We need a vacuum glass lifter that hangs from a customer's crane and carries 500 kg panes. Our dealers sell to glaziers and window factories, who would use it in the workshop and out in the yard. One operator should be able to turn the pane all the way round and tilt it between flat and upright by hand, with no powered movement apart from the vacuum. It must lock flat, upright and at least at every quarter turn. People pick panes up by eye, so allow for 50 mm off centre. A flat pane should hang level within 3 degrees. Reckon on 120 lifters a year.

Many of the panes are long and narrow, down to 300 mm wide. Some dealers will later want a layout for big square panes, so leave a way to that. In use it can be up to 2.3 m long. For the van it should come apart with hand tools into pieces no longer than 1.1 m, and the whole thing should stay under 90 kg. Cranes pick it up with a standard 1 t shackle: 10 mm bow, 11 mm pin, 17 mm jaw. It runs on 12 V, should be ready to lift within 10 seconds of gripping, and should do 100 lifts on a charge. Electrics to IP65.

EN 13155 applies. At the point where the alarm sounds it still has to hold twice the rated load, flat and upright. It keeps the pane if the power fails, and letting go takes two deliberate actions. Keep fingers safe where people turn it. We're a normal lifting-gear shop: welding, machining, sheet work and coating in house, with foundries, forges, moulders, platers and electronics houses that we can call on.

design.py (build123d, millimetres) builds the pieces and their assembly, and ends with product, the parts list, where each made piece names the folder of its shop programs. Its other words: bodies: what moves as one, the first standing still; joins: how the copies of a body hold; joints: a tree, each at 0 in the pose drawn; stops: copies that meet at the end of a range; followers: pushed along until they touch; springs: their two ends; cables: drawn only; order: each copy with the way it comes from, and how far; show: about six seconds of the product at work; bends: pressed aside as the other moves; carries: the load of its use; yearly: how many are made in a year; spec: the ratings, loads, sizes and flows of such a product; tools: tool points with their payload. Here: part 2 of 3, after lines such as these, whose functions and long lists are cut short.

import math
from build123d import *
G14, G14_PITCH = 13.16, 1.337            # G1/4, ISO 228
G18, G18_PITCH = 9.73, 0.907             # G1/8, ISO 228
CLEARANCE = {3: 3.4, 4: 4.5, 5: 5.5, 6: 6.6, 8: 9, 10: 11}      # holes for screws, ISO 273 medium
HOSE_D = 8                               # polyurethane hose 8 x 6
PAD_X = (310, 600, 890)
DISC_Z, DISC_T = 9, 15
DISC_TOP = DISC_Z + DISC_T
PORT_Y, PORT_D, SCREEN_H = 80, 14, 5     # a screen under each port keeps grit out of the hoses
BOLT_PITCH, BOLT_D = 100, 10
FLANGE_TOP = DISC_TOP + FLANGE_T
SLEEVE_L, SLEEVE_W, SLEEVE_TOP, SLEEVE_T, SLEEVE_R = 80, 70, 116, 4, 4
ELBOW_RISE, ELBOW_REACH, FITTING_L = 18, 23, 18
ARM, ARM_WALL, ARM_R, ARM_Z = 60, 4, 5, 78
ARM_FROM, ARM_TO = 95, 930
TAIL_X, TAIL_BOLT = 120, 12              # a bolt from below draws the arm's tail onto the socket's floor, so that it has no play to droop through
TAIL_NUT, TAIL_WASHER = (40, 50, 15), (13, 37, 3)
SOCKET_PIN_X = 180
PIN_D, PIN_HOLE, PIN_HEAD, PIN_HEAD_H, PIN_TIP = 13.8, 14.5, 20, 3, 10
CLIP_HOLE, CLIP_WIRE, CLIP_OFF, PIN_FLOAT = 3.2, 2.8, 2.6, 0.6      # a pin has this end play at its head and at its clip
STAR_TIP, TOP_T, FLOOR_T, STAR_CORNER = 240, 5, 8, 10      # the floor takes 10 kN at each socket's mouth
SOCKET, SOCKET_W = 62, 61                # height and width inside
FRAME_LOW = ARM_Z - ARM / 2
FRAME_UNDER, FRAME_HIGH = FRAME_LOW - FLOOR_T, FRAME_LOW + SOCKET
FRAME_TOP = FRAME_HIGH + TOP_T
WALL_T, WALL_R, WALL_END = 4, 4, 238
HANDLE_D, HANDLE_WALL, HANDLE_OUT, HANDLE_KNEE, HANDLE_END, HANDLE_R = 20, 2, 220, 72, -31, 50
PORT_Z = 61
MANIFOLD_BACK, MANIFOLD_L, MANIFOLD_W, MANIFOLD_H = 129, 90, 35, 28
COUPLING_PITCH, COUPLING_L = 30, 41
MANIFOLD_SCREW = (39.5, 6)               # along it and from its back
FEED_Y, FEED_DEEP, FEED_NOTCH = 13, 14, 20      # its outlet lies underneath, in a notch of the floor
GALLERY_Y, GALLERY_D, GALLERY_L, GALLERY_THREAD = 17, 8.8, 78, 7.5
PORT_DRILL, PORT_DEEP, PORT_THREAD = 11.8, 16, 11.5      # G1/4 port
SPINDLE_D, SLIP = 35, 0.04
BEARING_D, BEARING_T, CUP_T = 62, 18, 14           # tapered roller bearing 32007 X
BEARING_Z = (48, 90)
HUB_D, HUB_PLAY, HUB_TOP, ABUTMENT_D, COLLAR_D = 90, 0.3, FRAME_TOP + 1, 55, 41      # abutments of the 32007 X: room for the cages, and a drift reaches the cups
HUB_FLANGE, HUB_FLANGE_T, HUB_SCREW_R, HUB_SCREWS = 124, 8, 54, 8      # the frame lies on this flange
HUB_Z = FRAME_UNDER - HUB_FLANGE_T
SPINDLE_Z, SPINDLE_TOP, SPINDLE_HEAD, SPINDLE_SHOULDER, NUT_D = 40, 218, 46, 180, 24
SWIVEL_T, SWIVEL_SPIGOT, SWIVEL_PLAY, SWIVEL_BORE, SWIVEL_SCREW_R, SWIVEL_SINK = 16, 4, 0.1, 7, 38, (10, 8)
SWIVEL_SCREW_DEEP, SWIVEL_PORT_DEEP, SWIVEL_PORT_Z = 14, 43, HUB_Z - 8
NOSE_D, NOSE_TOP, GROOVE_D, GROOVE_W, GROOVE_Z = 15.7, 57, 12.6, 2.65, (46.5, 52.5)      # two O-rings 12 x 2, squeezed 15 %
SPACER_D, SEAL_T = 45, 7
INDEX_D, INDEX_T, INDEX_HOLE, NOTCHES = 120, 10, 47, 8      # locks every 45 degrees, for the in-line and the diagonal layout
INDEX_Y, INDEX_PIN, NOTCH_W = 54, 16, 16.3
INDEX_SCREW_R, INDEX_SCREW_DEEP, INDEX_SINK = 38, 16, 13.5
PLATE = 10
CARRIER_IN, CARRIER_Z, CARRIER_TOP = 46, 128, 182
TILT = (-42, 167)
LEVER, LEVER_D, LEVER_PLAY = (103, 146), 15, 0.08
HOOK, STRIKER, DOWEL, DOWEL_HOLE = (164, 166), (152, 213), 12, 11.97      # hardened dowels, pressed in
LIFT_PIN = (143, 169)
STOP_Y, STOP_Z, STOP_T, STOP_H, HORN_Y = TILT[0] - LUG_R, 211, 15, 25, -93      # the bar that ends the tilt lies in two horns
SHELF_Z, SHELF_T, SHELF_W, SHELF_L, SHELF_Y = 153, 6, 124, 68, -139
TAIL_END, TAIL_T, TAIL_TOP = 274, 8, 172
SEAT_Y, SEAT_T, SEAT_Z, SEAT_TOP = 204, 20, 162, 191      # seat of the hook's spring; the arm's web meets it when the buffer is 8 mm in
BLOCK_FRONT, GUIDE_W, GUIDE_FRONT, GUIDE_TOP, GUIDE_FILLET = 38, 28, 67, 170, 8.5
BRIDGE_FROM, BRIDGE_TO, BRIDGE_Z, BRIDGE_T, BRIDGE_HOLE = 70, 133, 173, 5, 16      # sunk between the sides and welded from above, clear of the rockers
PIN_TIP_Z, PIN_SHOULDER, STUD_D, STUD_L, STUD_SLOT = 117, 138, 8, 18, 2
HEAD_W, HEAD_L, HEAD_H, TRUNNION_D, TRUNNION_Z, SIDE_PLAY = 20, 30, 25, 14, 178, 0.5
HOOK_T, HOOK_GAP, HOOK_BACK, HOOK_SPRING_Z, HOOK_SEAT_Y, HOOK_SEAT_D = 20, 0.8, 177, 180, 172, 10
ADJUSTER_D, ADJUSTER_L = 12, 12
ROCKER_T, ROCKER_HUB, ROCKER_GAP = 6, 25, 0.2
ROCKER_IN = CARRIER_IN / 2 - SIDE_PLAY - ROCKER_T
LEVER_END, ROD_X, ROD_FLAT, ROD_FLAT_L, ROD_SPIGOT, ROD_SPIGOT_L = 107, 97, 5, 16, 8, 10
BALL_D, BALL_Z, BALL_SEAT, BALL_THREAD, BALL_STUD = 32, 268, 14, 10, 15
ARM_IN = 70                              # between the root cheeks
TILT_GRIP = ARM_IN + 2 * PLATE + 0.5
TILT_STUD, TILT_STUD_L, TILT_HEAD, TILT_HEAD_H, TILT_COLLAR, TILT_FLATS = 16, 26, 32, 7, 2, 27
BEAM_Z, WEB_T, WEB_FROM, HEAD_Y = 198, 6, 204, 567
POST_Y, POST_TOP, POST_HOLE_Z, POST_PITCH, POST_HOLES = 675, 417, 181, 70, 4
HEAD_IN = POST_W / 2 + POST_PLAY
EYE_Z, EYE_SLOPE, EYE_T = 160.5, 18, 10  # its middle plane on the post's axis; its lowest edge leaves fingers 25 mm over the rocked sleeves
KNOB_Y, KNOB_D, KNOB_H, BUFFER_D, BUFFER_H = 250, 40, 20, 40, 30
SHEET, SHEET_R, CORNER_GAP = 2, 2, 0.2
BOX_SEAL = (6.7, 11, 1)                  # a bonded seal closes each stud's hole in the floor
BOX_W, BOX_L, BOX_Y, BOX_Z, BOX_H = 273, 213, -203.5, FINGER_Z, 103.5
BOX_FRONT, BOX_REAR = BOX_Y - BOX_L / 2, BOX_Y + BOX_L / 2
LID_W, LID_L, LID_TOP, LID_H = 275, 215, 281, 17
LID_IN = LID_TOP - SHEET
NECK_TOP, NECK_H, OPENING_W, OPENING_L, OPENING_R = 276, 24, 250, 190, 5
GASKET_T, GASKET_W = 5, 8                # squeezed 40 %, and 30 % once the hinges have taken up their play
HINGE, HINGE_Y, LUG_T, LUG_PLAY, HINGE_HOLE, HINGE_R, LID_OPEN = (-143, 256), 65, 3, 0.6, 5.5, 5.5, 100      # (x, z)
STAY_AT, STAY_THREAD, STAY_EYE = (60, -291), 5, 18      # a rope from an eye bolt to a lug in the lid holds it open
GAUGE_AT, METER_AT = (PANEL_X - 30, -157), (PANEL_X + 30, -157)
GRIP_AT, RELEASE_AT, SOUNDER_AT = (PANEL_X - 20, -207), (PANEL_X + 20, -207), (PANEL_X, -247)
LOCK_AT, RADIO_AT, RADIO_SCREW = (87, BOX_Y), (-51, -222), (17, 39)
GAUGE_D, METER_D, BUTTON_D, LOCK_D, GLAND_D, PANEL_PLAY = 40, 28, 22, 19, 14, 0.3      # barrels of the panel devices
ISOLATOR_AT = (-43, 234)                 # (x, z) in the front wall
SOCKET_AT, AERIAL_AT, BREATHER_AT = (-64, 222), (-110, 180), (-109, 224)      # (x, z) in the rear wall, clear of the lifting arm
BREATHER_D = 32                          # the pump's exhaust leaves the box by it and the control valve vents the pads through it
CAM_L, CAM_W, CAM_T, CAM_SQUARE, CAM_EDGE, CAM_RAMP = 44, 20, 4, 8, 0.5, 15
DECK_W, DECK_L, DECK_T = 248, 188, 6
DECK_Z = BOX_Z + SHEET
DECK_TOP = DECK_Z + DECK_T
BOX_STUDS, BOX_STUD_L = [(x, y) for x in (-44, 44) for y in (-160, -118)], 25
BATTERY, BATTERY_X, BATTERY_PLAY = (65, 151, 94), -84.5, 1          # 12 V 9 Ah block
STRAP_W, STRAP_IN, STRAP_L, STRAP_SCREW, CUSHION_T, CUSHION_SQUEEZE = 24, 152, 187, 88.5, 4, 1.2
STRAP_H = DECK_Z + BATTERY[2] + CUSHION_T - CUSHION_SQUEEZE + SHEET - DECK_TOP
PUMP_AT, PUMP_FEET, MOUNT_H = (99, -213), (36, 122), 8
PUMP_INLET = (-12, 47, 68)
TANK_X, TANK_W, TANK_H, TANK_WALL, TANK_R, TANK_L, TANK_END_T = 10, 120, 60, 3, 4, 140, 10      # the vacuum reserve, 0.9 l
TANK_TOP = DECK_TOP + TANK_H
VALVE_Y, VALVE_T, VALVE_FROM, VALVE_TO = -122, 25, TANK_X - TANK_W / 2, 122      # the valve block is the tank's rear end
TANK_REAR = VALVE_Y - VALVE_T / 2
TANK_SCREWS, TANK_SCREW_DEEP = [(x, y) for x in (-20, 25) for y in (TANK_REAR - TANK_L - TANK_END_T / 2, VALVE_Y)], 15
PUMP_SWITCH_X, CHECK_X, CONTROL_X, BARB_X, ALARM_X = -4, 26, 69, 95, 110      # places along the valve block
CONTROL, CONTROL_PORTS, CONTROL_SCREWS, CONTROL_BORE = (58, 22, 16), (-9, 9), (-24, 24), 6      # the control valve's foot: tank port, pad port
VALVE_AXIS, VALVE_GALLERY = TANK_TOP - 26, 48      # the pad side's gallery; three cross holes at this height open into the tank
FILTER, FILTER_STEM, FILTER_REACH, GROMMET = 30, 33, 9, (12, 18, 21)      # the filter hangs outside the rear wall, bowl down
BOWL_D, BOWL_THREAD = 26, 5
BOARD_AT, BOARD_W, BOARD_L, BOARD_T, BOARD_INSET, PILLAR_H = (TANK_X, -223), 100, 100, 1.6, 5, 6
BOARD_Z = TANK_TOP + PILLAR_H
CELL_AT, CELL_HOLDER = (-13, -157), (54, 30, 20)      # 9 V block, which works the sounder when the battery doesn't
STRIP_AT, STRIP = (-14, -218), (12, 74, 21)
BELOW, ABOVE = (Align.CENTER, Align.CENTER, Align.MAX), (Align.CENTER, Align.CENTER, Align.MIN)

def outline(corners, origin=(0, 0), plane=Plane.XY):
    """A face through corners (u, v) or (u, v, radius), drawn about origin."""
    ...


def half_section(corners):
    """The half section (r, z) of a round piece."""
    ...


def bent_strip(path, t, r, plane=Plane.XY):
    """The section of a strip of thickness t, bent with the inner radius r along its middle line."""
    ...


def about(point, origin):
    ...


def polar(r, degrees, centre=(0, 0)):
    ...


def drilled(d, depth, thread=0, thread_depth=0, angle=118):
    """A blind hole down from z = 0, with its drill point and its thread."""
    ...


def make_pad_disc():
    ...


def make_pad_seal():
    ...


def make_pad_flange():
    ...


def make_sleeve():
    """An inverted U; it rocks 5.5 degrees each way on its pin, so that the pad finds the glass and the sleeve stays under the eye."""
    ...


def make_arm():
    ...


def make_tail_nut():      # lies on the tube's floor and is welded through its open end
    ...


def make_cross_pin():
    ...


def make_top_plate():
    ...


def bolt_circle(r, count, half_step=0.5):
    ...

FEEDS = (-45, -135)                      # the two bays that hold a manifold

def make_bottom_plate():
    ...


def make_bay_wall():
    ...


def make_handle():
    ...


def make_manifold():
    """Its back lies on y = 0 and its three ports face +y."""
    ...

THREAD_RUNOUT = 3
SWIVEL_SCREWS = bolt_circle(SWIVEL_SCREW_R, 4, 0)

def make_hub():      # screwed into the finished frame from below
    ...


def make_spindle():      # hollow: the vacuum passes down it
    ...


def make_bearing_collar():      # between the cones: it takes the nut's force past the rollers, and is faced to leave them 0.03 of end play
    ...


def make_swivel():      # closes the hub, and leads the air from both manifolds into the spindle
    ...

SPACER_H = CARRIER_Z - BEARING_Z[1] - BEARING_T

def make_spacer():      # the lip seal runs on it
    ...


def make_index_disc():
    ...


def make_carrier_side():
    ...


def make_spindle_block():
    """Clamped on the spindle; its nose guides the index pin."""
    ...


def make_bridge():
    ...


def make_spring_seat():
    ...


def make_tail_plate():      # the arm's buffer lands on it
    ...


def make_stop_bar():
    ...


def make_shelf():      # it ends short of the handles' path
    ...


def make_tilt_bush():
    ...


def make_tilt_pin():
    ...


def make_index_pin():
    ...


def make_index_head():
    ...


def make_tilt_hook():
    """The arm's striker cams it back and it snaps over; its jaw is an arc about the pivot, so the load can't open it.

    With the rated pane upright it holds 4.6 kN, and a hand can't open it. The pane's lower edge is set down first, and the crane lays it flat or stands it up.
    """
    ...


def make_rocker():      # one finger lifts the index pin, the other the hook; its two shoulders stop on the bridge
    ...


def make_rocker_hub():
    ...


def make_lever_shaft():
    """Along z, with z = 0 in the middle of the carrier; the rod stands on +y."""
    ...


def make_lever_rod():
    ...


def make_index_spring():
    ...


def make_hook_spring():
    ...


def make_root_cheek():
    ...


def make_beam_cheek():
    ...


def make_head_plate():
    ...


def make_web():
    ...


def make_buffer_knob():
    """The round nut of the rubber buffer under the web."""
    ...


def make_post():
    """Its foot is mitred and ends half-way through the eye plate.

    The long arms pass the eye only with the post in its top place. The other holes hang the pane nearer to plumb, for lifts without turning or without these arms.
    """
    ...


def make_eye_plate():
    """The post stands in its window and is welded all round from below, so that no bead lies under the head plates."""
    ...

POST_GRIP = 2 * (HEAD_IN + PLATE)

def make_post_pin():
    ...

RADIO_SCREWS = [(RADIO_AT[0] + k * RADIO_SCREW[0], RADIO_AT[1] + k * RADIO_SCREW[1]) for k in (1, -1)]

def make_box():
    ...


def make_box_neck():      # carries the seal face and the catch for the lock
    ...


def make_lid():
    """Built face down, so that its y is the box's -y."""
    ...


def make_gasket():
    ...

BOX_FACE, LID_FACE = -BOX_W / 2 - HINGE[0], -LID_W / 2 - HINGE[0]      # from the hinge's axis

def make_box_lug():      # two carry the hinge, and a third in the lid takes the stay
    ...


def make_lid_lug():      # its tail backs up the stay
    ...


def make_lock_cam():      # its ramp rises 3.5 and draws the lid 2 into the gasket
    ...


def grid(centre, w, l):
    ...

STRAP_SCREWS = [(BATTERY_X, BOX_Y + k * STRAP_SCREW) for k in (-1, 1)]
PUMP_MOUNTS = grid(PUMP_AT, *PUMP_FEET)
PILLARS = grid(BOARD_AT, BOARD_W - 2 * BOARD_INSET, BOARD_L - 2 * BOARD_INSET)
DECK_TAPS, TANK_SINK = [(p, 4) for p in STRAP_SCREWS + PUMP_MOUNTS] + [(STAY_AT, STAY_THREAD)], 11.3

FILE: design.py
def make_mounting_plate():
    with BuildPart() as plate:
        with BuildSketch():
            RectangleRounded(DECK_W, DECK_L, 6)
            with Locations((BATTERY_X, 0)):                          # the battery stands in this window
                Rectangle(BATTERY[0] + BATTERY_PLAY, BATTERY[1] + BATTERY_PLAY, mode=Mode.SUBTRACT)
            for point, d in DECK_TAPS + [(p, 6) for p in BOX_STUDS]:
                with Locations(about(point, (0, BOX_Y))):
                    Circle(d / 2, mode=Mode.SUBTRACT)
        extrude(amount=DECK_T)
        with Locations(*[Plane((*about(p, (0, BOX_Y)), 0), z_dir=(0, 0, -1)) for p in TANK_SCREWS]):
            CounterSinkHole(CLEARANCE[5] / 2, TANK_SINK / 2, counter_sink_angle=90)
    return plate.part


def strap_path():
    leg, foot, top = (STRAP_IN + SHEET) / 2, SHEET / 2, STRAP_H - SHEET / 2
    return [(-STRAP_L / 2, foot), (-leg, foot), (-leg, top), (leg, top), (leg, foot), (STRAP_L / 2, foot)]


def make_battery_strap():
    with BuildPart() as strap:
        extrude(bent_strip(strap_path(), SHEET, SHEET_R, Plane.YZ), STRAP_W / 2, both=True)
        with GridLocations(0, 2 * STRAP_SCREW, 1, 2):
            Hole(CLEARANCE[4] / 2)
    return strap.part


def make_battery_cushion():
    with BuildPart() as cushion:
        with BuildSketch():
            RectangleRounded(STRAP_W, BATTERY[1] - 11, 2)
        extrude(amount=CUSHION_T)
    return cushion.part


def make_tank():
    with BuildPart() as tank:
        with BuildSketch(Plane.XZ):
            RectangleRounded(TANK_W, TANK_H, TANK_R)
            RectangleRounded(TANK_W - 2 * TANK_WALL, TANK_H - 2 * TANK_WALL, TANK_R - TANK_WALL, mode=Mode.SUBTRACT)
        extrude(amount=TANK_L)
    return tank.part


def foot_screw():
    return drilled(4.2, TANK_SCREW_DEEP, 5, TANK_SCREW_DEEP - THREAD_RUNOUT)


def make_tank_end():
    with BuildPart() as end:
        with BuildSketch():
            RectangleRounded(TANK_W, TANK_H, TANK_R)
        extrude(amount=TANK_END_T)
        with Locations(*[Plane((x - TANK_X, -TANK_H / 2, TANK_END_T / 2), z_dir=(0, -1, 0)) for x, _ in TANK_SCREWS[::2]]):
            add(foot_screw(), mode=Mode.SUBTRACT)
    return end.part


GALLERY_DEEP = TANK_TOP - VALVE_AXIS
TANK_PORTS, CONTROL_SCREW_DEEP = (PUMP_SWITCH_X, CHECK_X, CONTROL_X + CONTROL_PORTS[0]), 12


def make_valve_block():
    """On the tank's side: pump switch, check valve, and the control valve's inlet. On the pads' side: its outlet, alarm switch, gauge and filter."""
    axis = VALVE_AXIS - DECK_TOP
    with BuildPart() as block:
        with Locations((VALVE_FROM, 0)):
            Box(VALVE_TO - VALVE_FROM, VALVE_T, TANK_H, align=(Align.MIN, Align.CENTER, Align.MIN))
        with Locations(*[(x, 0, TANK_H) for x in (PUMP_SWITCH_X, CHECK_X, ALARM_X)]):
            add(drilled(PORT_DRILL, GALLERY_DEEP - 2, G14, PORT_THREAD), mode=Mode.SUBTRACT)
        with Locations(*[(CONTROL_X + x, 0, TANK_H) for x in CONTROL_PORTS]):
            add(drilled(CONTROL_BORE + 1, GALLERY_DEEP + 2), mode=Mode.SUBTRACT)
        with Locations(*[(CONTROL_X + x, 0, TANK_H) for x in CONTROL_SCREWS]):
            add(drilled(3.3, CONTROL_SCREW_DEEP, 4, CONTROL_SCREW_DEEP - 2), mode=Mode.SUBTRACT)
        with Locations(*[Plane((x, -VALVE_T / 2, axis), z_dir=(0, -1, 0)) for x in TANK_PORTS]):
            add(drilled(CONTROL_BORE, VALVE_T / 2), mode=Mode.SUBTRACT)
        with Locations(Plane((VALVE_TO, 0, axis), z_dir=(1, 0, 0))):
            add(drilled(GALLERY_D, VALVE_GALLERY, G18, GALLERY_THREAD), mode=Mode.SUBTRACT)
        with Locations(Plane((ALARM_X, VALVE_T / 2, axis), z_dir=(0, 1, 0))):
            add(drilled(PORT_DRILL, VALVE_T / 2 + 3, G14, PORT_THREAD), mode=Mode.SUBTRACT)
        with Locations(Plane((BARB_X, -VALVE_T / 2, axis), z_dir=(0, -1, 0))):
            add(drilled(4.2, VALVE_T / 2, 5, 7), mode=Mode.SUBTRACT)
        with Locations(*[Plane((x, 0, 0), z_dir=(0, 0, -1)) for x, _ in TANK_SCREWS[::2]]):
            add(foot_screw(), mode=Mode.SUBTRACT)
    return block.part


def make_control_board():
    with BuildPart() as board:
        with BuildSketch():
            Rectangle(BOARD_W, BOARD_L)
            with GridLocations(BOARD_W - 2 * BOARD_INSET, BOARD_L - 2 * BOARD_INSET, 2, 2):
                Circle(3.2 / 2, mode=Mode.SUBTRACT)
        extrude(amount=BOARD_T)
    return board.part


# ================================================================ standard parts
def hexagon(flats, z=0):
    with BuildSketch(Plane.XY.offset(z)) as face:
        RegularPolygon(flats / 2, 6, major_radius=False)
    return face.sketch


def turned(*corners):
    with BuildPart() as part:
        revolve(half_section(corners), Axis.Z)
    return part.part


def ring(bore, d, h):
    return turned((bore / 2, 0), (d / 2, 0), (d / 2, h), (bore / 2, h))


def hex_bolt(d, length, flats, head):
    with BuildPart() as bolt:
        extrude(hexagon(flats), head)
        add(turned((0, 0), (flats, 0), (flats / 2 + 1.3, head - 1), (flats / 2, head), (0, head)), mode=Mode.INTERSECT)
        Cylinder(d / 2, length, align=BELOW)
    return bolt.part


def socket_screw(d, length, head_d, head_h, key, dome=0.1):
    with BuildPart() as screw:
        revolve(half_section([(0, -length), (d / 2, -length), (d / 2, 0), (head_d / 2, 0), (head_d / 2, head_h * (1 - dome)),
                              (head_d / 2 - head_h * dome, head_h), (0, head_h)]), Axis.Z)
        extrude(hexagon(key, head_h), -0.55 * head_h, mode=Mode.SUBTRACT)
    return screw.part


def countersunk_screw(d, length, head_d, key):
    with BuildPart() as screw:
        revolve(half_section([(0, -length), (d / 2, -length), (d / 2, (d - head_d) / 2), (head_d / 2, 0), (0, 0)]), Axis.Z)
        extrude(hexagon(key), -0.4 * d, mode=Mode.SUBTRACT)
    return screw.part


def set_screw(d, length, key):
    with BuildPart() as screw:
        Cylinder(d / 2, length, align=BELOW)
        chamfer(screw.edges().filter_by(GeomType.CIRCLE), 0.6)
        extrude(hexagon(key), -0.45 * length, mode=Mode.SUBTRACT)
    return screw.part


def lock_nut(d, flats, h, total):
    with BuildPart() as nut:
        extrude(hexagon(flats), h)
        add(turned((0, 0), (flats / 2, 0), (0.58 * flats, 0.1 * h), (0.58 * flats, 0.9 * h), (flats / 2, h), (0, h)), mode=Mode.INTERSECT)
        add(turned((0, h), (0.47 * flats, h), (0.47 * flats, total, 0.07 * flats), (0, total)))
        Hole(d / 2)
    return nut.part


def panel_nut(d, flats):
    with BuildPart() as nut:
        extrude(hexagon(flats), 3.5)
        Hole(d / 2)
    return nut.part


def dowel(length):
    with BuildPart() as pin:
        Cylinder(DOWEL / 2, length, align=ABOVE)
        chamfer(pin.edges().filter_by(GeomType.CIRCLE), DOWEL / 10)
    return pin.part


def o_ring(bore, cord):
    with BuildPart() as seal:
        Torus((bore + cord) / 2, cord / 2)
    return seal.part


def r_clip():
    """Its straight leg lies on x, through the pin at the origin."""
    with BuildPart() as clip:
        with BuildLine() as wire:
            hug = CenterArc((0, 0), (PIN_D + CLIP_WIRE) / 2, 35, 110)
            flare = JernArc(hug @ 1, hug % 1, 4, -85)
            PolarLine(flare @ 1, 7, direction=flare % 1)
            waist = JernArc(hug @ 0, -(hug % 0), 4, 90)
            rise = PolarLine(waist @ 1, 9.2, direction=waist % 1)
            loop = JernArc(rise @ 1, rise % 1, 5, -215)
            leg = PolarLine(loop @ 1, 45, direction=loop % 1)
        with BuildSketch(Plane(origin=leg @ 1, z_dir=leg % 1)):
            Circle(CLIP_WIRE / 2)
        sweep(path=wire.wire())
    return clip.part


def bearing_cone():
    """32007 X with its rollers; its back face lies on z = 0."""
    return turned((SPINDLE_D / 2, 1), (SPINDLE_D / 2 + 1, 0), (24, 0), (24, 1), (28.5, 1), (28.5, BEARING_T - CUP_T), (25, BEARING_T - 1), (21, BEARING_T - 1), (21, BEARING_T), (SPINDLE_D / 2, BEARING_T))


def bearing_cup():
    return turned((28.55, BEARING_T - CUP_T), (BEARING_D / 2, BEARING_T - CUP_T), (BEARING_D / 2, BEARING_T - 1), (BEARING_D / 2 - 1, BEARING_T), (25.05, BEARING_T), (25.05, BEARING_T - 1))


def elbow(rise, reach, flats, d):
    """G1/4 to 8 mm hose; the thread points to -z and the hose leaves along +x."""
    with BuildPart() as fitting:
        Cylinder(G14 / 2, 8, align=BELOW)
        extrude(hexagon(flats), 7)
        Cylinder(d / 2 - 1, rise, align=ABOVE)
        with Locations(Plane.YZ.shift_origin((0, 0, rise))):
            add(turned((0, -d / 2), (d / 2 - 0.5, -d / 2, 2), (d / 2 - 0.5, reach - 13), (d / 2, reach - 12), (d / 2, reach, 1), (0, reach)))
            Cylinder(3, reach, align=ABOVE, mode=Mode.SUBTRACT)
            with Locations((0, 0, reach)):
                Cylinder(HOSE_D / 2, 10, align=BELOW, mode=Mode.SUBTRACT)
        with Locations((0, 0, rise + 2)):
            Cylinder(2.8, rise + 10, align=BELOW, mode=Mode.SUBTRACT)
    return fitting.part


def elbow_half(keep):
    """The spindle's elbow has a plastic head on a brass base."""
    with BuildPart() as half:
        add(elbow(*TOP_ELBOW, 17, 15))
        split(bisect_by=Plane.XY.offset(TOP_ELBOW[0] / 2), keep=keep)
    return half.part


def coupling():
    return turned((3, -9), (G14 / 2, -9), (G14 / 2, 0), (11, 0), (11, 32), (10, 33), (9, 33), (9, COUPLING_L - 1), (8, COUPLING_L),
                  (HOSE_D / 2, COUPLING_L), (HOSE_D / 2, COUPLING_L - 12), (3, COUPLING_L - 12))


def straight_fitting():
    """G1/8 to 8 mm hose, driven by a key in its bore."""
    return turned((3, -6), (G18 / 2, -6), (G18 / 2, 0), (7, 0), (7, FITTING_L, 1), (HOSE_D / 2, FITTING_L), (HOSE_D / 2, FITTING_L - 12), (3, FITTING_L - 12))


def pad_screen():
    with BuildPart() as screen:
        add(turned((0, 0), (G14 / 2, 0), (G14 / 2, -SCREEN_H), (4.5, -SCREEN_H), (4.5, -1), (0, -1)))
        with GridLocations(2.6, 2.6, 3, 3):                          # its gauze
            Box(2, 2, 2, mode=Mode.SUBTRACT)
    return screen.part


def ball_knob():
    with BuildPart() as knob:
        with Locations((0, 0, BALL_SEAT)):
            Sphere(BALL_D / 2)
        split(bisect_by=Plane.XY)
        Cylinder(BALL_THREAD / 2, BALL_STUD + 2, align=ABOVE, mode=Mode.SUBTRACT)
    return knob.part


def buffer():
    return turned((0, -BUFFER_H), (BUFFER_D / 2, -BUFFER_H, 2), (BUFFER_D / 2, 0), (4, 0), (4, 23), (0, 23))


# ================================================================ bought units; panel devices have the panel's face at z = 0
def barrel(d, *bezel):
    return turned((0, -23), (7, -23), (7, -15), (d / 2, -15), (d / 2, 0), *bezel)


def gauge_case():
    with BuildPart() as case:
        revolve(half_section([(0, -30), (4, -30), (4, -22), (GAUGE_D / 2, -22), (GAUGE_D / 2, 0), (22.5, 0), (22.5, 4, 1.5), (19.5, 4), (19.5, 1), (0, 1)]), Axis.Z)
        with Locations(Plane((0, 0, -26), z_dir=(-1, 0, 0))):
            Cylinder(2, 12, align=ABOVE)
    return case.part


def gauge_dial():
    with BuildPart() as dial:
        Cylinder(19.5, 1.5, align=ABOVE)
        with BuildSketch(Plane.XY.offset(1.5)):
            with PolarLocations(15, 11, start_angle=-45, angular_range=270, endpoint=True):
                Rectangle(4, 0.8)
        extrude(amount=-0.4, mode=Mode.SUBTRACT)
    return dial.part


def gauge_hand():
    with BuildPart() as hand:
        extrude(outline([(-5, -1), (14, -0.4), (14, 0.4), (-5, 1)]), 0.8)
        Cylinder(2.2, 1.2, align=ABOVE)
    return hand.part


def voltmeter():
    with BuildPart() as meter:
        add(barrel(METER_D, (18.5, 0), (18.5, 2.5, 1), (0, 2.5)))
        with Locations((0, 0, 2.5)):
            Box(28, 14, 0.4, align=BELOW, mode=Mode.SUBTRACT)
    return meter.part


def lock_core():
    with BuildPart() as core:
        revolve(half_section([(0, -7), (6, -7), (6, 2), (7, 2), (7, 6, 1), (4.5, 6), (4.5, 3), (2.5, 3), (2.5, 6), (0, 6)]), Axis.Z)
        with Locations((0, 0, -7)):
            Box(CAM_SQUARE, CAM_SQUARE, CAM_T, align=BELOW)
        with Locations((0, 0, -7 - CAM_T)):
            Cylinder(2, 9, align=ABOVE, mode=Mode.SUBTRACT)
    return core.part


def receiver():
    """Two-channel radio receiver; its back lies on z = 0."""
    with BuildPart() as case:
        with BuildSketch():
            RectangleRounded(50, 92, 4)
        extrude(amount=-14)
        with Locations(*[about(p, RADIO_AT) for p in RADIO_SCREWS]):
            Cylinder(1.5, 8, align=BELOW, mode=Mode.SUBTRACT)
    return case.part


def terminal_strip():
    with BuildPart() as strip:
        Box(*STRIP, align=BELOW)
    return strip.part


POLES = [(k * 22, BATTERY[1] / 2 - 12) for k in (1, -1)]


def battery():
    with BuildPart() as block:
        Box(*BATTERY, align=ABOVE)
        fillet(block.edges().filter_by(Axis.Z), 3)
        with Locations(*[(*p, BATTERY[2]) for p in POLES]):          # 6.3 mm blades
            Box(6.3, 8, 6, align=ABOVE)
    return block.part


def pump():
    x, y, top = PUMP_INLET
    with BuildPart() as unit:
        with BuildSketch():
            RectangleRounded(PUMP_FEET[0] + 12, PUMP_FEET[1] + 12, 5)
            with GridLocations(*PUMP_FEET, 2, 2):
                Circle(CLEARANCE[4] / 2, mode=Mode.SUBTRACT)
        extrude(amount=2)
        with BuildSketch():                                          # crankcase and diaphragm head
            with Locations((0, y - 14)):
                RectangleRounded(48, 40, 6)
        extrude(amount=top - 16)
        with Locations(Plane((0, y - 33, 25), z_dir=(0, -1, 0))):    # motor
            add(turned((0, 0), (22, 0), (22, 62, 3), (7, 62), (7, 66), (0, 66)))
        with Locations((x, y, 0)):                                   # inlet elbow
            Cylinder(5, top, align=ABOVE)
        with Locations(Plane((x + 6.5, y, top), z_dir=(-1, 0, 0))):
            add(turned((0, 0), (6.5, 0, 2), (6.5, 20), (HOSE_D / 2, 20), (HOSE_D / 2, 10), (0, 10)))
        with Locations((-x, y - 14, 0)):                             # silencer
            Cylinder(6, top - 4, align=ABOVE)
    return unit.part


def bobbin(d, h, thread):
    """A rubber mount: a stud below, a tapped hole above."""
    return turned((0, -5), (thread / 2, -5), (thread / 2, 0), (d / 2, 0), (d / 2, h), (thread / 2, h), (thread / 2, h - 6), (0, h - 6))


def ported(flats, *body):
    """A device on a G1/4 stud with a hexagon."""
    with BuildPart() as device:
        Cylinder(G14 / 2, 7, align=BELOW)
        extrude(hexagon(flats), 8)
        add(turned((0, 8), *body))
        with Locations((0, 0, -7)):
            Cylinder(3, 13, align=ABOVE, mode=Mode.SUBTRACT)
    return device.part


def control_valve():
    """A slide between two coils, which stays where it was last pulsed: pads to the tank, or pads to the air with the tank shut."""
    with BuildPart() as valve:
        Box(*CONTROL, align=ABOVE)
        with Locations(*[(x + math.copysign(1, x), 0, CONTROL[2]) for x in CONTROL_PORTS]):
            add(turned((0, 0), (9.5, 0), (9.5, 24, 1), (4, 24), (4, 27), (0, 27)))
        with Locations(*[(x, 0) for x in CONTROL_PORTS]):
            Cylinder(CONTROL_BORE / 2, CONTROL[2] - 4, align=ABOVE, mode=Mode.SUBTRACT)
        with Locations((0, 0, CONTROL[2] / 2)):
            Box(CONTROL_PORTS[1] - CONTROL_PORTS[0], CONTROL_BORE - 1, CONTROL_BORE, mode=Mode.SUBTRACT)
        with Locations(*[(x, 0) for x in CONTROL_SCREWS]):
            Hole(CLEARANCE[4] / 2)
    return valve.part


def filter_elbow():
    """A long swivel elbow with two G1/4 studs: one points to -z, the other to +x."""
    with BuildPart() as fitting:
        Cylinder(G14 / 2, 7, align=BELOW)
        extrude(hexagon(14), 6)
        Cylinder(GROMMET[0] / 2, FILTER_STEM, align=ABOVE)
        with Locations(Plane.YZ.shift_origin((0, 0, FILTER_STEM))):
            add(turned((0, -7.5), (7.5, -7.5, 2), (7.5, FILTER_REACH), (G14 / 2, FILTER_REACH), (G14 / 2, FILTER_REACH + 7), (0, FILTER_REACH + 7)))
            Cylinder(3.5, FILTER_REACH + 7, align=ABOVE, mode=Mode.SUBTRACT)
        with Locations((0, 0, FILTER_STEM + 2)):
            Cylinder(3.2, FILTER_STEM + 9, align=BELOW, mode=Mode.SUBTRACT)
    return fitting.part


def filter_head():
    """Its outlet lies on z = 0, its inlet is on top and its bowl on +x."""
    with BuildPart() as head:
        Box(FILTER, FILTER, FILTER, align=ABOVE)
        Hole(3.5)
        Cylinder(G14 / 2, 9, align=ABOVE, mode=Mode.SUBTRACT)
        with Locations((0, 0, FILTER)):
            Cylinder(G14 / 2, 10, align=BELOW, mode=Mode.SUBTRACT)
        with Locations(Plane.YZ.shift_origin((0, 0, FILTER / 2)).offset(FILTER / 2)):
            Cylinder(BOWL_D / 2, BOWL_THREAD, align=BELOW, mode=Mode.SUBTRACT)
    return head.part


def filter_bowl():
    r = BOWL_D / 2
    return turned((r - 2, -BOWL_THREAD), (r, -BOWL_THREAD), (r, 29, 6), (0, 29), (0, 27), (r - 2, 27, 4))


def grommet():
    bore, neck, rim = (d / 2 for d in GROMMET)
    return turned((bore, 2), (rim, 2, 1), (rim, 0), (neck, 0), (neck, -SHEET), (rim, -SHEET), (rim, -SHEET - 2, 1), (bore, -SHEET - 2))


def cell_holder():
    with BuildPart() as holder:
        Box(*CELL_HOLDER[:2], CELL_HOLDER[2] - 6, align=ABOVE)
        with BuildSketch(Plane.YZ.shift_origin((0, 0, CELL_HOLDER[2] - 17.5 / 2))):      # the cell, IEC 6LR61
            RectangleRounded(26.5, 17.5, 2)
        extrude(amount=48.5 / 2, both=True)
    return holder.part


def eye_bolt():
    with BuildPart() as bolt:
        add(turned((0, -5), (STAY_THREAD / 2, -5), (STAY_THREAD / 2, 0), (6, 0), (6, 2), (3, 4.5), (0, 4.5)))
        with Locations(Plane.XZ.shift_origin((0, 0, STAY_EYE - 8))):
            Torus(6, 2)
    return bolt.part


def gland(*outside):
    """A fitting through the wall on an M14 thread."""
    return turned((0, -15), (GLAND_D / 2, -15), (GLAND_D / 2, 0), (9.5, 0), (9.5, 4), (7, 5), *outside)


# ================================================================ places
def aim(origin, z_dir, x_dir=None):
    return Plane(origin=origin, x_dir=x_dir, z_dir=z_dir).location


def upright(x, at):
    """For a piece drawn in (y, z) about at, which grows along +x from x."""
    return aim((x, *at), (1, 0, 0), (0, 1, 0))


def pair(inner, thickness, at):
    return [upright(inner, at), upright(-inner - thickness, at)]


def on_lid(at, z=LID_TOP):
    return Pos(*at, z)


def on_wall(at, y, inside=0):
    way = 1 if y == BOX_REAR else -1
    return aim((at[0], y - way * inside, at[1]), (0, way, 0), (1, 0, 0))


SIDES = [Rot(0, 0, angle) for angle in (0, 180)]                     # the left half is the right one turned round
PADS = [side * Pos(x, 0, 0) for side in SIDES for x in PAD_X]
PINS = [pad * aim((0, SLEEVE_W / 2 + PIN_FLOAT, ARM_Z), (0, 1, 0), (-1, 0, 0)) for pad in PADS]
PINS += [side * aim((SOCKET_PIN_X, SOCKET_W / 2 + WALL_T + PIN_FLOAT, ARM_Z), (0, 1, 0), (-1, 0, 0)) for side in SIDES]
POST_PINS = [upright(POST_GRIP / 2 + PIN_FLOAT, (POST_Y, POST_HOLE_Z + k * POST_PITCH)) * Rot(0, 0, 90) for k in (0, 1)]
MANIFOLDS = [Rot(0, 0, angle - 90) * Pos(0, MANIFOLD_BACK, FRAME_LOW) for angle in FEEDS]
FEED_ELBOWS = [m * aim((0, FEED_Y, 0), (0, 0, -1), (0, -1, 0)) for m in MANIFOLDS]
SWIVEL_PORTS = [aim((*polar(HUB_D / 2, angle), SWIVEL_PORT_Z), (*polar(1, angle), 0)) for angle in FEEDS]
COUPLINGS = [m * aim((k * COUPLING_PITCH, MANIFOLD_W, PORT_Z - FRAME_LOW), (0, 1, 0)) for m in MANIFOLDS for k in (-1, 0, 1)]
BEARINGS = [Pos(0, 0, BEARING_Z[0]), Pos(0, 0, BEARING_Z[1] + BEARING_T) * Rot(180, 0, 0)]
TOP_ELBOW = (31, 25)
UNDER_NUT = SHEET + 3.5
FILTER_Y = VALVE_Y + VALVE_T / 2 + FILTER_STEM
TRAP = aim((ALARM_X - FILTER_REACH, FILTER_Y, VALVE_AXIS), (-1, 0, 0), (0, 0, -1))
PUMP_Z = DECK_TOP + MOUNT_H
CHECK_RISE = PUMP_Z + PUMP_INLET[2] - TANK_TOP
FLIP = Rot(180, 0, 0)


def hinge(y):
    """On the lid's hinge line at y; x stays x and the piece grows along -y."""
    return aim((HINGE[0], BOX_Y + y, HINGE[1]), (0, -1, 0), (1, 0, 0))


if __name__ == "__main__":
    disc, seal, flange, sleeve, arm = make_pad_disc(), make_pad_seal(), make_pad_flange(), make_sleeve(), make_arm()
    cross_pin, post_pin, clip, handle = make_cross_pin(), make_post_pin(), r_clip(), make_handle()
    bay, manifold, tail_nut, tail_bolt, tail_washer = make_bay_wall(), make_manifold(), make_tail_nut(), hex_bolt(TAIL_BOLT, 30, 18, 7.5), ring(*TAIL_WASHER)
    side, bush, rocker = make_carrier_side(), make_tilt_bush(), make_rocker()
    root, beam, head = make_root_cheek(), make_beam_cheek(), make_head_plate()
    box_lug, lid_lug = make_box_lug(), make_lid_lug()
    pad_bolt, pad_elbow, plug, small_plug = hex_bolt(10, 20, 16, 6.4), elbow(ELBOW_RISE, ELBOW_REACH, 14, 13), set_screw(G14, 9, 6), set_screw(G18, 6, 5)
    m4x6, m4x25, m5x16, m6x16 = socket_screw(4, 6, 7, 4, 3), socket_screw(4, 25, 7, 4, 3), socket_screw(5, 16, 8.5, 5, 4), socket_screw(6, 16, 10, 6, 5)
    m3x6, index_screw, hinge_nut = socket_screw(3, 6, 5.7, 1.65, 2, 0.7), countersunk_screw(6, 20, 13.4, 4), lock_nut(5, 8, 4.7, 6.2)
    cone, cup, swivel_ring, quick, fitting, screen = bearing_cone(), bearing_cup(), o_ring(12, 2), coupling(), straight_fitting(), pad_screen()
    box_stud, box_nut, tank_screw = turned((0, 0), (3, 0), (3, BOX_STUD_L - 0.6), (2.4, BOX_STUD_L), (0, BOX_STUD_L)), lock_nut(6, 10, 5.2, 7), countersunk_screw(5, 16, 11.2, 3)
    button, cap = barrel(BUTTON_D, (12.5, 0), (12.5, 1), (11, 2), (9, 2), (9, -2), (0, -2)), turned((0, -2), (9, -2), (9, 2, 0.5), (0, 2))
    meter_nut, button_nut, gland_nut = panel_nut(METER_D, 32), panel_nut(BUTTON_D, 25), panel_nut(GLAND_D, 17)
    mount, pillar, box_seal, m3x8 = bobbin(12, MOUNT_H, 4), turned((0, 0), (3, 0), (3, PILLAR_H), (1.5, PILLAR_H), (1.5, 1), (0, 1)), ring(*BOX_SEAL), socket_screw(3, 8, 5.7, 1.65, 2, 0.7)
    vacuum_switch = ported(19, (11, 8), (11, 44, 2), (0, 44))
    assembly = Compound(children=[
        *[p * Pos(0, 0, DISC_Z) * disc for p in PADS],  # Pad disc
        *[p * seal for p in PADS],  # Pad seal
        *[p * Pos(0, 0, DISC_TOP) * flange for p in PADS],  # Pad flange
        *[p * Pos(0, 0, FLANGE_TOP) * sleeve for p in PADS],  # Sleeve
        *[p * Pos(*at, FLANGE_TOP) * pad_bolt for p in PADS for at in grid((0, 0), BOLT_PITCH, BOLT_PITCH)],  # Pad bolt
        *[p * Pos(0, PORT_Y, DISC_TOP) * pad_elbow for p in PADS],  # Hose elbow
        TRAP * Pos(0, 0, FILTER) * Rot(0, 0, 180) * pad_elbow,  # Hose elbow-7
        *[p * pad_elbow for p in FEED_ELBOWS],  # Hose elbow
        *[p * Pos(0, PORT_Y, DISC_Z) * FLIP * screen for p in PADS],  # Pad screen
        *[p * Pos(0, -PORT_Y, DISC_TOP + 0.5) * plug for p in PADS],  # Port plug
        *[p * cross_pin for p in PINS],  # Cross pin
        *[p * Pos(0, 0, -SLEEVE_W - CLIP_OFF) * Rot(0, 180, 0) * clip for p in PINS],  # R-clip
        *[p * Pos(0, 0, -POST_GRIP - CLIP_OFF) * clip for p in POST_PINS],  # R-clip
        *[s * Pos(ARM_FROM, 0, ARM_Z) * arm for s in SIDES],  # Arm
        *[s * Pos(TAIL_X, 0, FRAME_LOW + ARM_WALL) * tail_nut for s in SIDES],  # Tail nut
        *[s * Pos(TAIL_X, 0, FRAME_UNDER) * FLIP * tail_washer for s in SIDES],  # Tail washer
        *[s * Pos(TAIL_X, 0, FRAME_UNDER - TAIL_WASHER[2]) * FLIP * tail_bolt for s in SIDES],  # Tail bolt

        Pos(0, 0, FRAME_HIGH) * make_top_plate(),  # Top plate-1
        Pos(0, 0, FRAME_UNDER) * make_bottom_plate(),  # Bottom plate-1
        *[Rot(0, 0, 90 * k) * Pos(0, 0, FRAME_LOW) * bay for k in range(4)],  # Bay wall
        *[s * Pos(0, 0, FRAME_TOP + HANDLE_D / 2) * handle for s in SIDES],  # Handle
        *[m * manifold for m in MANIFOLDS],  # Manifold
        *[m * aim((MANIFOLD_L / 2, GALLERY_Y, PORT_Z - FRAME_LOW), (1, 0, 0)) * small_plug for m in MANIFOLDS],  # Gallery plug
        *[m * Pos(k * MANIFOLD_SCREW[0], MANIFOLD_SCREW[1], -FLOOR_T) * FLIP * m5x16 for m in MANIFOLDS for k in (-1, 1)],  # Screw M5
        *[p * quick for p in COUPLINGS],  # Coupling
        Pos(0, 0, HUB_Z) * make_hub(),  # Hub-1
        *[p * cup for p in BEARINGS],  # Bearing cup
        *[p * cone for p in BEARINGS],  # Bearing cone
        Pos(0, 0, BEARING_Z[0] + BEARING_T) * make_bearing_collar(),  # Bearing collar-1
        Pos(0, 0, HUB_TOP - SEAL_T) * ring(SPACER_D, BEARING_D, SEAL_T),  # Lip seal-1
        *[Pos(*at, HUB_Z) * FLIP * m6x16 for at in bolt_circle(HUB_SCREW_R, HUB_SCREWS)],  # Hub screw
        Pos(0, 0, HUB_Z) * make_swivel(),  # Swivel-1
        *[Pos(0, 0, z) * swivel_ring for z in GROOVE_Z],  # Swivel O-ring
        *[Pos(*at, HUB_Z - SWIVEL_T + SWIVEL_SINK[1]) * FLIP * m5x16 for at in SWIVEL_SCREWS],  # Swivel screw
        *[p * fitting for p in SWIVEL_PORTS],  # Hose fitting
        Pos(0, 0, HUB_TOP) * make_index_disc(),  # Index disc-1
        *[Pos(*at, HUB_TOP + INDEX_T - 0.05) * index_screw for at in bolt_circle(INDEX_SCREW_R, NOTCHES)],  # Index screw
        Pos(0, 0, SPINDLE_Z) * make_spindle(),  # Spindle-1
        Pos(0, 0, CARRIER_Z - SPACER_H) * make_spacer(),  # Spacer-1
        Pos(0, 0, CARRIER_TOP) * ring(25, 44, 4),  # Spindle washer-1
        Pos(0, 0, CARRIER_TOP + 4) * lock_nut(NUT_D, 36, 21.5, 28.7),  # Spindle nut-1
        Pos(0, 0, SPINDLE_TOP) * Rot(0, 0, -90) * elbow_half(Keep.BOTTOM),  # Elbow base-1
        Pos(0, 0, SPINDLE_TOP) * Rot(0, 0, -90) * elbow_half(Keep.TOP),  # Spindle elbow-1
        aim((0, -TOP_ELBOW[1], SPINDLE_TOP + TOP_ELBOW[0]), (0, -1, 0)) * ring(HOSE_D, 14, 3),  # Elbow collet-1
        *[p * side for p in pair(CARRIER_IN / 2, PLATE, TILT)],  # Carrier side
        Pos(0, 0, CARRIER_Z) * make_spindle_block(),  # Spindle block-1
        Pos(0, LEVER[0], BRIDGE_Z) * make_bridge(),  # Bridge-1
        aim((0, SEAT_Y + SEAT_T, HOOK_SPRING_Z), (0, -1, 0), (1, 0, 0)) * make_spring_seat(),  # Spring seat-1
        Pos(0, SEAT_Y + SEAT_T, BEAM_Z - BUFFER_H - TAIL_T) * make_tail_plate(),  # Tail plate-1
        aim((0, STOP_Y, STOP_Z), (0, -1, 0), (1, 0, 0)) * make_stop_bar(),  # Stop bar-1
        Pos(0, SHELF_Y, SHELF_Z) * make_shelf(),  # Shelf-1
        *[aim((k * (CARRIER_IN / 2 + PLATE), *TILT), (-k, 0, 0)) * bush for k in (1, -1)],  # Tilt bush
        Pos(0, INDEX_Y, PIN_TIP_Z) * make_index_pin(),  # Index pin-1
        Pos(0, INDEX_Y, GUIDE_TOP) * make_index_head(),  # Index head-1
        Pos(0, INDEX_Y, PIN_SHOULDER) * make_index_spring(),  # Index spring-1
        upright(-HOOK_T / 2, HOOK) * make_tilt_hook(),  # Tilt hook-1
        upright(-65 / 2, HOOK) * dowel(65),  # Hook pivot-1
        upright(-45 / 2, LIFT_PIN) * dowel(45),  # Lift pin-1
        aim((0, HOOK_SEAT_Y, HOOK_SPRING_Z), (0, 1, 0)) * make_hook_spring(),  # Hook spring-1
        aim((0, SEAT_Y + SEAT_T, HOOK_SPRING_Z), (0, 1, 0)) * set_screw(ADJUSTER_D, ADJUSTER_L, 6),  # Spring screw-1
        *[p * rocker for p in pair(ROCKER_IN, ROCKER_T, LEVER)],  # Rocker
        upright(0, LEVER) * make_rocker_hub(),  # Rocker hub-1
        upright(0, LEVER) * make_lever_shaft(),  # Lever shaft-1
        Pos(ROD_X, LEVER[0], LEVER[1] + ROD_FLAT) * make_lever_rod(),  # Lever rod-1
        Pos(ROD_X, LEVER[0], BALL_Z - BALL_SEAT) * ball_knob(),  # Ball knob-1
        Pos(0, LEVER[0], LEVER[1] + ROCKER_HUB / 2) * m6x16,  # Screw M6-1
        *[p * root for p in pair(ARM_IN / 2, PLATE, TILT)],  # Root cheek
        *[p * beam for p in pair(ARM_IN / 2 - PLATE, PLATE, (HEAD_Y, BEAM_Z))],  # Beam cheek
        *[p * head for p in pair(HEAD_IN, PLATE, (POST_Y, POST_HOLE_Z))],  # Head plate
        Pos(0, KNOB_Y, BEAM_Z) * make_web(),  # Web-1
        upright(-90 / 2, STRIKER) * dowel(90),  # Striker-1
        Pos(0, KNOB_Y, BEAM_Z) * buffer(),  # Buffer-1
        Pos(0, KNOB_Y, BEAM_Z + WEB_T) * make_buffer_knob(),  # Buffer knob-1
        upright(ARM_IN / 2 + PLATE, TILT) * make_tilt_pin(),  # Tilt pin-1
        aim((ARM_IN / 2 + PLATE - TILT_GRIP, *TILT), (-1, 0, 0)) * ring(17, 30, 3),  # Tilt washer-1
        aim((ARM_IN / 2 + PLATE - TILT_GRIP - 3, *TILT), (-1, 0, 0)) * lock_nut(TILT_STUD, 24, 14.8, 19.6),  # Tilt nut-1
        Pos(0, POST_Y, EYE_Z) * make_post(),  # Post-1
        Pos(0, POST_Y, EYE_Z) * Rot(EYE_SLOPE, 0, 0) * Pos(0, 0, -EYE_T / 2) * make_eye_plate(),  # Eye plate-1
        *[p * post_pin for p in POST_PINS],  # Post pin
        *[Pos(*at, SHELF_Z + SHELF_T) * box_seal for at in BOX_STUDS],  # Bonded seal
        Pos(0, BOX_Y, BOX_Z) * make_box(),  # Box-1
        Pos(0, BOX_Y, NECK_TOP) * FLIP * make_box_neck(),  # Box neck-1
        Pos(0, BOX_Y, LID_TOP) * FLIP * make_lid(),  # Lid-1
        Pos(0, BOX_Y, LID_IN - GASKET_T) * make_gasket(),  # Gasket-1
        *[hinge(y) * box_lug for y in (HINGE_Y + LUG_T, -HINGE_Y)],  # Box lug
        aim((STAY_AT[0], STAY_AT[1] - LUG_T / 2, LID_IN - BOX_FACE), (0, 1, 0), (0, 0, 1)) * box_lug,  # Box lug-3
        Pos(*STAY_AT, DECK_TOP) * eye_bolt(),  # Eye bolt-1
        *[hinge(y) * lid_lug for y in (HINGE_Y - LUG_PLAY, LUG_T + LUG_PLAY - HINGE_Y)],  # Lid lug
        *[aim((HINGE[0], BOX_Y + k * (HINGE_Y + LUG_T), HINGE[1]), (0, k, 0)) * m5x16 for k in (1, -1)],  # Screw M5
        *[aim((HINGE[0], BOX_Y + k * (HINGE_Y - LUG_T - LUG_PLAY - 0.2), HINGE[1]), (0, -k, 0), (0, 0, 1)) * hinge_nut for k in (1, -1)],  # Hinge nut
        Pos(0, BOX_Y, DECK_Z) * make_mounting_plate(),  # Mounting plate-1
        *[Pos(*at, DECK_TOP) * FLIP * box_stud for at in BOX_STUDS],  # Box stud
        *[Pos(*at, SHELF_Z) * FLIP * box_nut for at in BOX_STUDS],  # Box nut
        Pos(BATTERY_X, BOX_Y, DECK_Z) * battery(),  # Battery-1
        Pos(BATTERY_X, BOX_Y, DECK_TOP) * make_battery_strap(),  # Battery strap-1
        Pos(BATTERY_X, BOX_Y, DECK_TOP + STRAP_H - SHEET - CUSHION_T) * make_battery_cushion(),  # Battery cushion-1
        *[Pos(*at, DECK_TOP + SHEET) * m4x6 for at in STRAP_SCREWS],  # Screw M4
        *[Pos(*at, DECK_TOP) * mount for at in PUMP_MOUNTS],  # Pump mount
        Pos(*PUMP_AT, PUMP_Z) * pump(),  # Pump-1
        *[Pos(*at, PUMP_Z + 2) * m4x6 for at in PUMP_MOUNTS],  # Screw M4
        Pos(*LOCK_AT, LID_TOP - 7 - CAM_T - 0.8) * FLIP * m4x6,  # Screw M4-7
        Pos(0, VALVE_Y, DECK_TOP) * make_valve_block(),  # Valve block-1
        Pos(TANK_X, TANK_REAR, DECK_TOP + TANK_H / 2) * make_tank(),  # Tank-1
        aim((TANK_X, TANK_REAR - TANK_L, DECK_TOP + TANK_H / 2), (0, -1, 0), (1, 0, 0)) * make_tank_end(),  # Tank end-1
        *[Pos(*at, DECK_Z + 0.05) * FLIP * tank_screw for at in TANK_SCREWS],  # Tank screw
        aim((VALVE_TO, VALVE_Y, VALVE_AXIS), (1, 0, 0)) * set_screw(G18, 5, 5),  # Block plug-1
        Pos(PUMP_SWITCH_X, VALVE_Y, TANK_TOP) * vacuum_switch,  # Pump switch-1
        Pos(ALARM_X, VALVE_Y, TANK_TOP) * vacuum_switch,  # Alarm switch-1
        Pos(CHECK_X, VALVE_Y, TANK_TOP) * Rot(0, 0, -90) * elbow(CHECK_RISE, ELBOW_REACH, 17, 15),  # Check valve-1
        Pos(CONTROL_X, VALVE_Y, TANK_TOP) * control_valve(),  # Control valve-1
        *[Pos(CONTROL_X + x, VALVE_Y, TANK_TOP + CONTROL[2]) * m4x25 for x in CONTROL_SCREWS],  # Valve screw
        aim((BARB_X, TANK_REAR, VALVE_AXIS), (0, -1, 0)) * turned((1, -4), (2.5, -4), (2.5, 0), (4, 0), (4, 3), (2, 3), (2, 8), (1, 8)),  # Gauge barb-1
        on_wall((ALARM_X, VALVE_AXIS), BOX_REAR) * grommet(),  # Grommet-1
        aim((ALARM_X, VALVE_Y + VALVE_T / 2, VALVE_AXIS), (0, 1, 0), (-1, 0, 0)) * filter_elbow(),  # Filter elbow-1
        TRAP * filter_head(),  # Filter-1
        TRAP * aim((FILTER / 2, 0, FILTER / 2), (1, 0, 0)) * filter_bowl(),  # Filter bowl-1
        Pos(*CELL_AT, TANK_TOP) * cell_holder(),  # Alarm battery-1
        *[Pos(*at, TANK_TOP) * pillar for at in PILLARS],  # Pillar
        Pos(*BOARD_AT, BOARD_Z) * make_control_board(),  # Control board-1
        *[Pos(*at, BOARD_Z + BOARD_T) * m3x6 for at in PILLARS],  # Screw M3
        *[on_lid(at) * m3x8 for at in RADIO_SCREWS],  # Sealing screw
        on_wall(AERIAL_AT, BOX_REAR) * gland((5, 12), (4, 60, 3), (0, 60)),  # Aerial-1
        on_wall(SOCKET_AT, BOX_REAR) * gland((7, 9), (0, 9)),  # Charging socket-1
        on_wall(BREATHER_AT, BOX_REAR) * turned((0, -10), (BREATHER_D / 2, -10), (BREATHER_D / 2, 0), (20, 0), (20, 4), (18, 5), (18, 14, 3), (0, 14)),  # Breather-1
        on_wall(BREATHER_AT, BOX_REAR, UNDER_NUT) * panel_nut(BREATHER_D, 36),  # Breather nut-1
        *[on_wall(at, BOX_REAR, UNDER_NUT) * gland_nut for at in (AERIAL_AT, SOCKET_AT)],  # Gland nut
        on_wall(ISOLATOR_AT, BOX_FRONT) * barrel(BUTTON_D, (16.5, 0), (16.5, 6), (0, 6)),  # Isolator-1
        on_wall(ISOLATOR_AT, BOX_FRONT) * turned((0, 6), (17.5, 6), (17.5, 14, 1), (13, 14), (12, 8), (9, 8), (10, 7), (0, 7)),  # Isolator knob-1
        on_wall(ISOLATOR_AT, BOX_FRONT) * turned((0, 7), (10, 7), (9, 8), (10, 8), (10, 9.5, 0.5), (0, 9.5)),  # Isolator cap-1
        on_wall(ISOLATOR_AT, BOX_FRONT, UNDER_NUT) * button_nut,  # Button nut-1
        on_lid(GAUGE_AT) * gauge_case(),  # Gauge-1
        on_lid(GAUGE_AT, LID_TOP + 1) * gauge_dial(),  # Gauge dial-1
        on_lid(GAUGE_AT, LID_TOP + 2.5) * Rot(0, 0, -45) * gauge_hand(),  # Gauge hand-1
        on_lid(GAUGE_AT, LID_TOP - UNDER_NUT) * panel_nut(GAUGE_D, 44),  # Gauge nut-1
        on_lid(METER_AT) * voltmeter(),  # Voltmeter-1
        on_lid(SOUNDER_AT) * barrel(METER_D, (18.5, 0), (18.5, 9, 1.5), (13, 9), (12.5, 1), (10.5, 1), (10.5, 4, 1.5), (0, 4)),  # Sounder-1
        *[on_lid(at, LID_TOP - UNDER_NUT) * meter_nut for at in (METER_AT, SOUNDER_AT)],  # Meter nut
        on_lid(GRIP_AT) * button,  # Grip button-1
        on_lid(GRIP_AT) * cap,  # Grip cap-1
        on_lid(RELEASE_AT) * button,  # Release button-1
        on_lid(RELEASE_AT) * cap,  # Release cap-1
        *[on_lid(at, LID_TOP - UNDER_NUT) * button_nut for at in (GRIP_AT, RELEASE_AT)],  # Button nut
        on_lid(LOCK_AT) * turned((6.05, -6.9), (LOCK_D / 2, -6.9), (LOCK_D / 2, 0), (13, 0), (13, 1.5), (10, 4), (7.05, 4), (7.05, 1.95), (6.05, 1.95)),  # Lid lock-1
        on_lid(LOCK_AT) * lock_core(),  # Lock core-1
        on_lid(LOCK_AT, LID_TOP - UNDER_NUT) * panel_nut(LOCK_D, 22),  # Lock nut-1
        on_lid(LOCK_AT, LID_TOP - 7 - CAM_T) * make_lock_cam(),  # Lock cam-1
        on_lid(LOCK_AT, LID_TOP - 7 - CAM_T - 0.8) * ring(4.3, 12, 0.8),  # Cam washer-1
        on_lid(RADIO_AT, LID_IN) * receiver(),  # Radio receiver-1
        on_lid(STRIP_AT, LID_IN) * terminal_strip(),  # Terminal strip-1
    ])


# ================================================================ the product
YELLOW, GREY, ZINC, ALLOY, NICKEL = "#ffc125 paint", "#959593 paint", "zinc steel", "aluminium", "chrome"
S235, S355, CRMO, AL = "mild steel S235", "structural steel S355", "alloy steel 42CrMo4", "aluminium 6061-T6"
DC01, HARD = "steel DC01", "wear steel 450 HB"
X, Y, Z = [1, 0, 0], [0, 1, 0], [0, 0, 1]
NX, NY, NZ = [-1, 0, 0], [0, -1, 0], [0, 0, -1]


def thread(male, d, pitch, z0, z1, x=0, y=0):
    return {"male": male, "d": d, "pitch": pitch, "from": [x, y, z0], "to": [x, y, z1]}


def made(name, material, finish, **more):
    return name, {"folder": name.lower().replace(" ", "_"), "material": material, "finish": finish, **more}


def bought(name, what, finish=None, material=None, grams=None, *threads, **more):
    facts = {"finish": finish, "material": material, "grams": grams, "threads": list(threads)}
    return name, {"bought": what, **{k: v for k, v in facts.items() if v}, **more}


def stud(length):
    return thread(True, G14, G14_PITCH, 0, -length)


def panel(d):
    return thread(True, d, 1, 0, -6.9 if d == LOCK_D else -15)


def nut(name, d, material="brass"):
    return bought(name, f"panel nut M{d}x1", NICKEL, material, None, thread(False, d, 1, 0, 3.5))


def copies(name, *numbers):
    return [f"{name}-{n}" for n in numbers]


def one(*names):
    return [f"{name}-1" for name in names]


def joined(how, a, *others):
    return [[a, b, how] for b in others]


def put(names, way=None, travel=60, **more):
    step = {"put": [names] if isinstance(names, str) else names, **more}
    return {**step, "from": list(way), "travel": travel} if way else step


def group(name, *steps):
    return {"group": name, "steps": list(steps)}


def turn(side, v):
    """A point or a way of the right half, on that side."""
    return [side * v[0], side * v[1], v[2]]


BEARING, PUSH_IN = "tapered roller bearing 32007 X, 35x62x18", "push-in elbow G1/4 for 8 mm hose"
GAUGE, LOCK, ISOLATOR = "vacuum gauge 40 mm, -100 to 0 kPa", "quarter-turn cam lock IP65", "rotary battery isolator switch 12 V 20 A IP65"
FILTER_UNIT = "vacuum filter with water trap and screw-off bowl"      # ports G1/4, bowl M26 x 1.5
GRIP, RELEASE = "push button 22 mm, green ring lamp 12 V, IP65", "push button 22 mm, red ring lamp 12 V, IP65"

PIECES = dict([
    made("Pad disc", AL, "#8e9399 paint"), made("Pad seal", "rubber EPDM", "#4b4b4b rubber"),
    made("Pad flange", S235, YELLOW), made("Sleeve", S235, YELLOW), made("Arm", S355, YELLOW), made("Cross pin", "steel C45", ZINC),
    made("Top plate", S355, YELLOW), made("Bottom plate", S355, YELLOW), made("Bay wall", S355, YELLOW), made("Tail nut", S355, YELLOW),
    made("Handle", S235, YELLOW), made("Hub", S355, ZINC), made("Bearing collar", "steel C45", "steel"), made("Swivel", AL, ALLOY),
    made("Manifold", AL, ALLOY), made("Index disc", S355, ZINC), made("Spindle", CRMO, ZINC), made("Spacer", "steel C45", ZINC),
    made("Carrier side", S355, ZINC), made("Spindle block", S355, ZINC), made("Bridge", S355, ZINC), made("Spring seat", S355, ZINC),
    made("Tail plate", S355, ZINC), made("Stop bar", S355, ZINC), made("Shelf", S355, ZINC), made("Tilt bush", "phosphor bronze", "bronze"),
    made("Index pin", CRMO, "blackened steel", threads=[thread(True, STUD_D, 1.25, GUIDE_TOP - PIN_TIP_Z + 2, GUIDE_TOP - PIN_TIP_Z + STUD_L)]),
    made("Index head", S355, ZINC, threads=[thread(False, STUD_D, 1.25, 0, HEAD_H)]),
    made("Index spring", "stainless steel 304", "stainless steel"), made("Hook spring", "stainless steel 304", "stainless steel"),
    made("Tilt hook", HARD, GREY), made("Rocker", HARD, ZINC), made("Rocker hub", S235, ZINC),
    made("Lever shaft", S355, ZINC), made("Lever rod", S235, ZINC),
    made("Root cheek", S355, GREY), made("Beam cheek", S355, GREY), made("Head plate", S355, GREY), made("Web", S355, GREY),
    made("Buffer knob", AL, ALLOY), made("Tilt pin", CRMO, ZINC), made("Post", S355, ZINC), made("Eye plate", S355, ZINC), made("Post pin", "steel C45", ZINC),
    made("Box", DC01, YELLOW), made("Box neck", DC01, YELLOW), made("Lid", DC01, YELLOW), made("Gasket", "foam", "black foam"),
    made("Box lug", S235, YELLOW), made("Lid lug", S235, YELLOW), made("Lock cam", S355, ZINC),
    made("Mounting plate", "aluminium 5052-H32", ALLOY), made("Battery strap", DC01, ZINC), made("Battery cushion", "foam", "black foam"),
    made("Tank", AL, ALLOY), made("Tank end", AL, ALLOY), made("Valve block", AL, ALLOY), made("Control board", "FR4", "green"),
    bought("Pad bolt", "ISO4017 M10x20"), bought("Index screw", "ISO10642 M6x20"), bought("Screw M3", "ISO7380 M3x6"),
    bought("Screw M4", "ISO4762 M4x6"), bought("Screw M5", "ISO4762 M5x16"), bought("Screw M6", "ISO4762 M6x16"), bought("Valve screw", "ISO4762 M4x25"),
    bought("Hub screw", "ISO4762 M6x16"), bought("Swivel screw", "ISO4762 M5x16"), bought("Tank screw", "ISO10642 M5x16"), bought("Tail bolt", "ISO4017 M12x30"),
    bought("Box stud", "STUD M6x25"), bought("Box nut", "ISO7040 M6"), bought("Spring screw", "ISO4026 M12x12"), bought("Hinge nut", "ISO7040 M5"),
    bought("Spindle nut", "ISO7040 M24"), bought("Spindle washer", "ISO7089 M24"), bought("Tilt nut", "ISO7040 M16"), bought("Tilt washer", "ISO7089 M16"),
    *[bought(name, f"hardened dowel pin ISO 8734, 12 m6 x {length}", "steel", "bearing steel 100Cr6")
      for name, length in (("Hook pivot", 65), ("Lift pin", 45), ("Striker", 90))],
    bought("Swivel O-ring", "ORING 12x2", material="rubber NBR"),
    bought("Cam washer", "wide washer 4.3x12", ZINC, "steel", 0.6), bought("Tail washer", "wide washer ISO 7093, 13x37", ZINC, "steel", 22),
    bought("R-clip", "R-clip DIN 11024, 2.8 mm wire", ZINC, "spring steel", 6, flexible=True),
    bought("Bearing cup", BEARING, "steel", "steel", 70), bought("Bearing cone", BEARING, "steel", "steel", 150),
    bought("Lip seal", "shaft seal 45x62x7 NBR", "black rubber", "rubber NBR", 18),
    bought("Hose elbow", "elbow fitting G1/4 for 8 mm hose", NICKEL, "brass", 30, stud(8)),
    bought("Hose fitting", "straight fitting G1/8 for 8 mm hose", NICKEL, "brass", 14, thread(True, G18, G18_PITCH, 0, -6)),
    bought("Pad screen", "screw-in suction screen G1/4", "stainless steel", "stainless steel", 2, stud(SCREEN_H)),
    bought("Elbow base", PUSH_IN, NICKEL, "brass", 22, stud(8)), bought("Spindle elbow", PUSH_IN, "#58595b plastic", "PBT", 6),
    bought("Elbow collet", PUSH_IN, "#3f7fd0 plastic", "acetal", 1),
    bought("Port plug", "socket plug G1/4", NICKEL, "brass", 8, stud(9)),
    bought("Gallery plug", "socket plug G1/8", NICKEL, "brass", 3, thread(True, G18, G18_PITCH, 0, -6)),
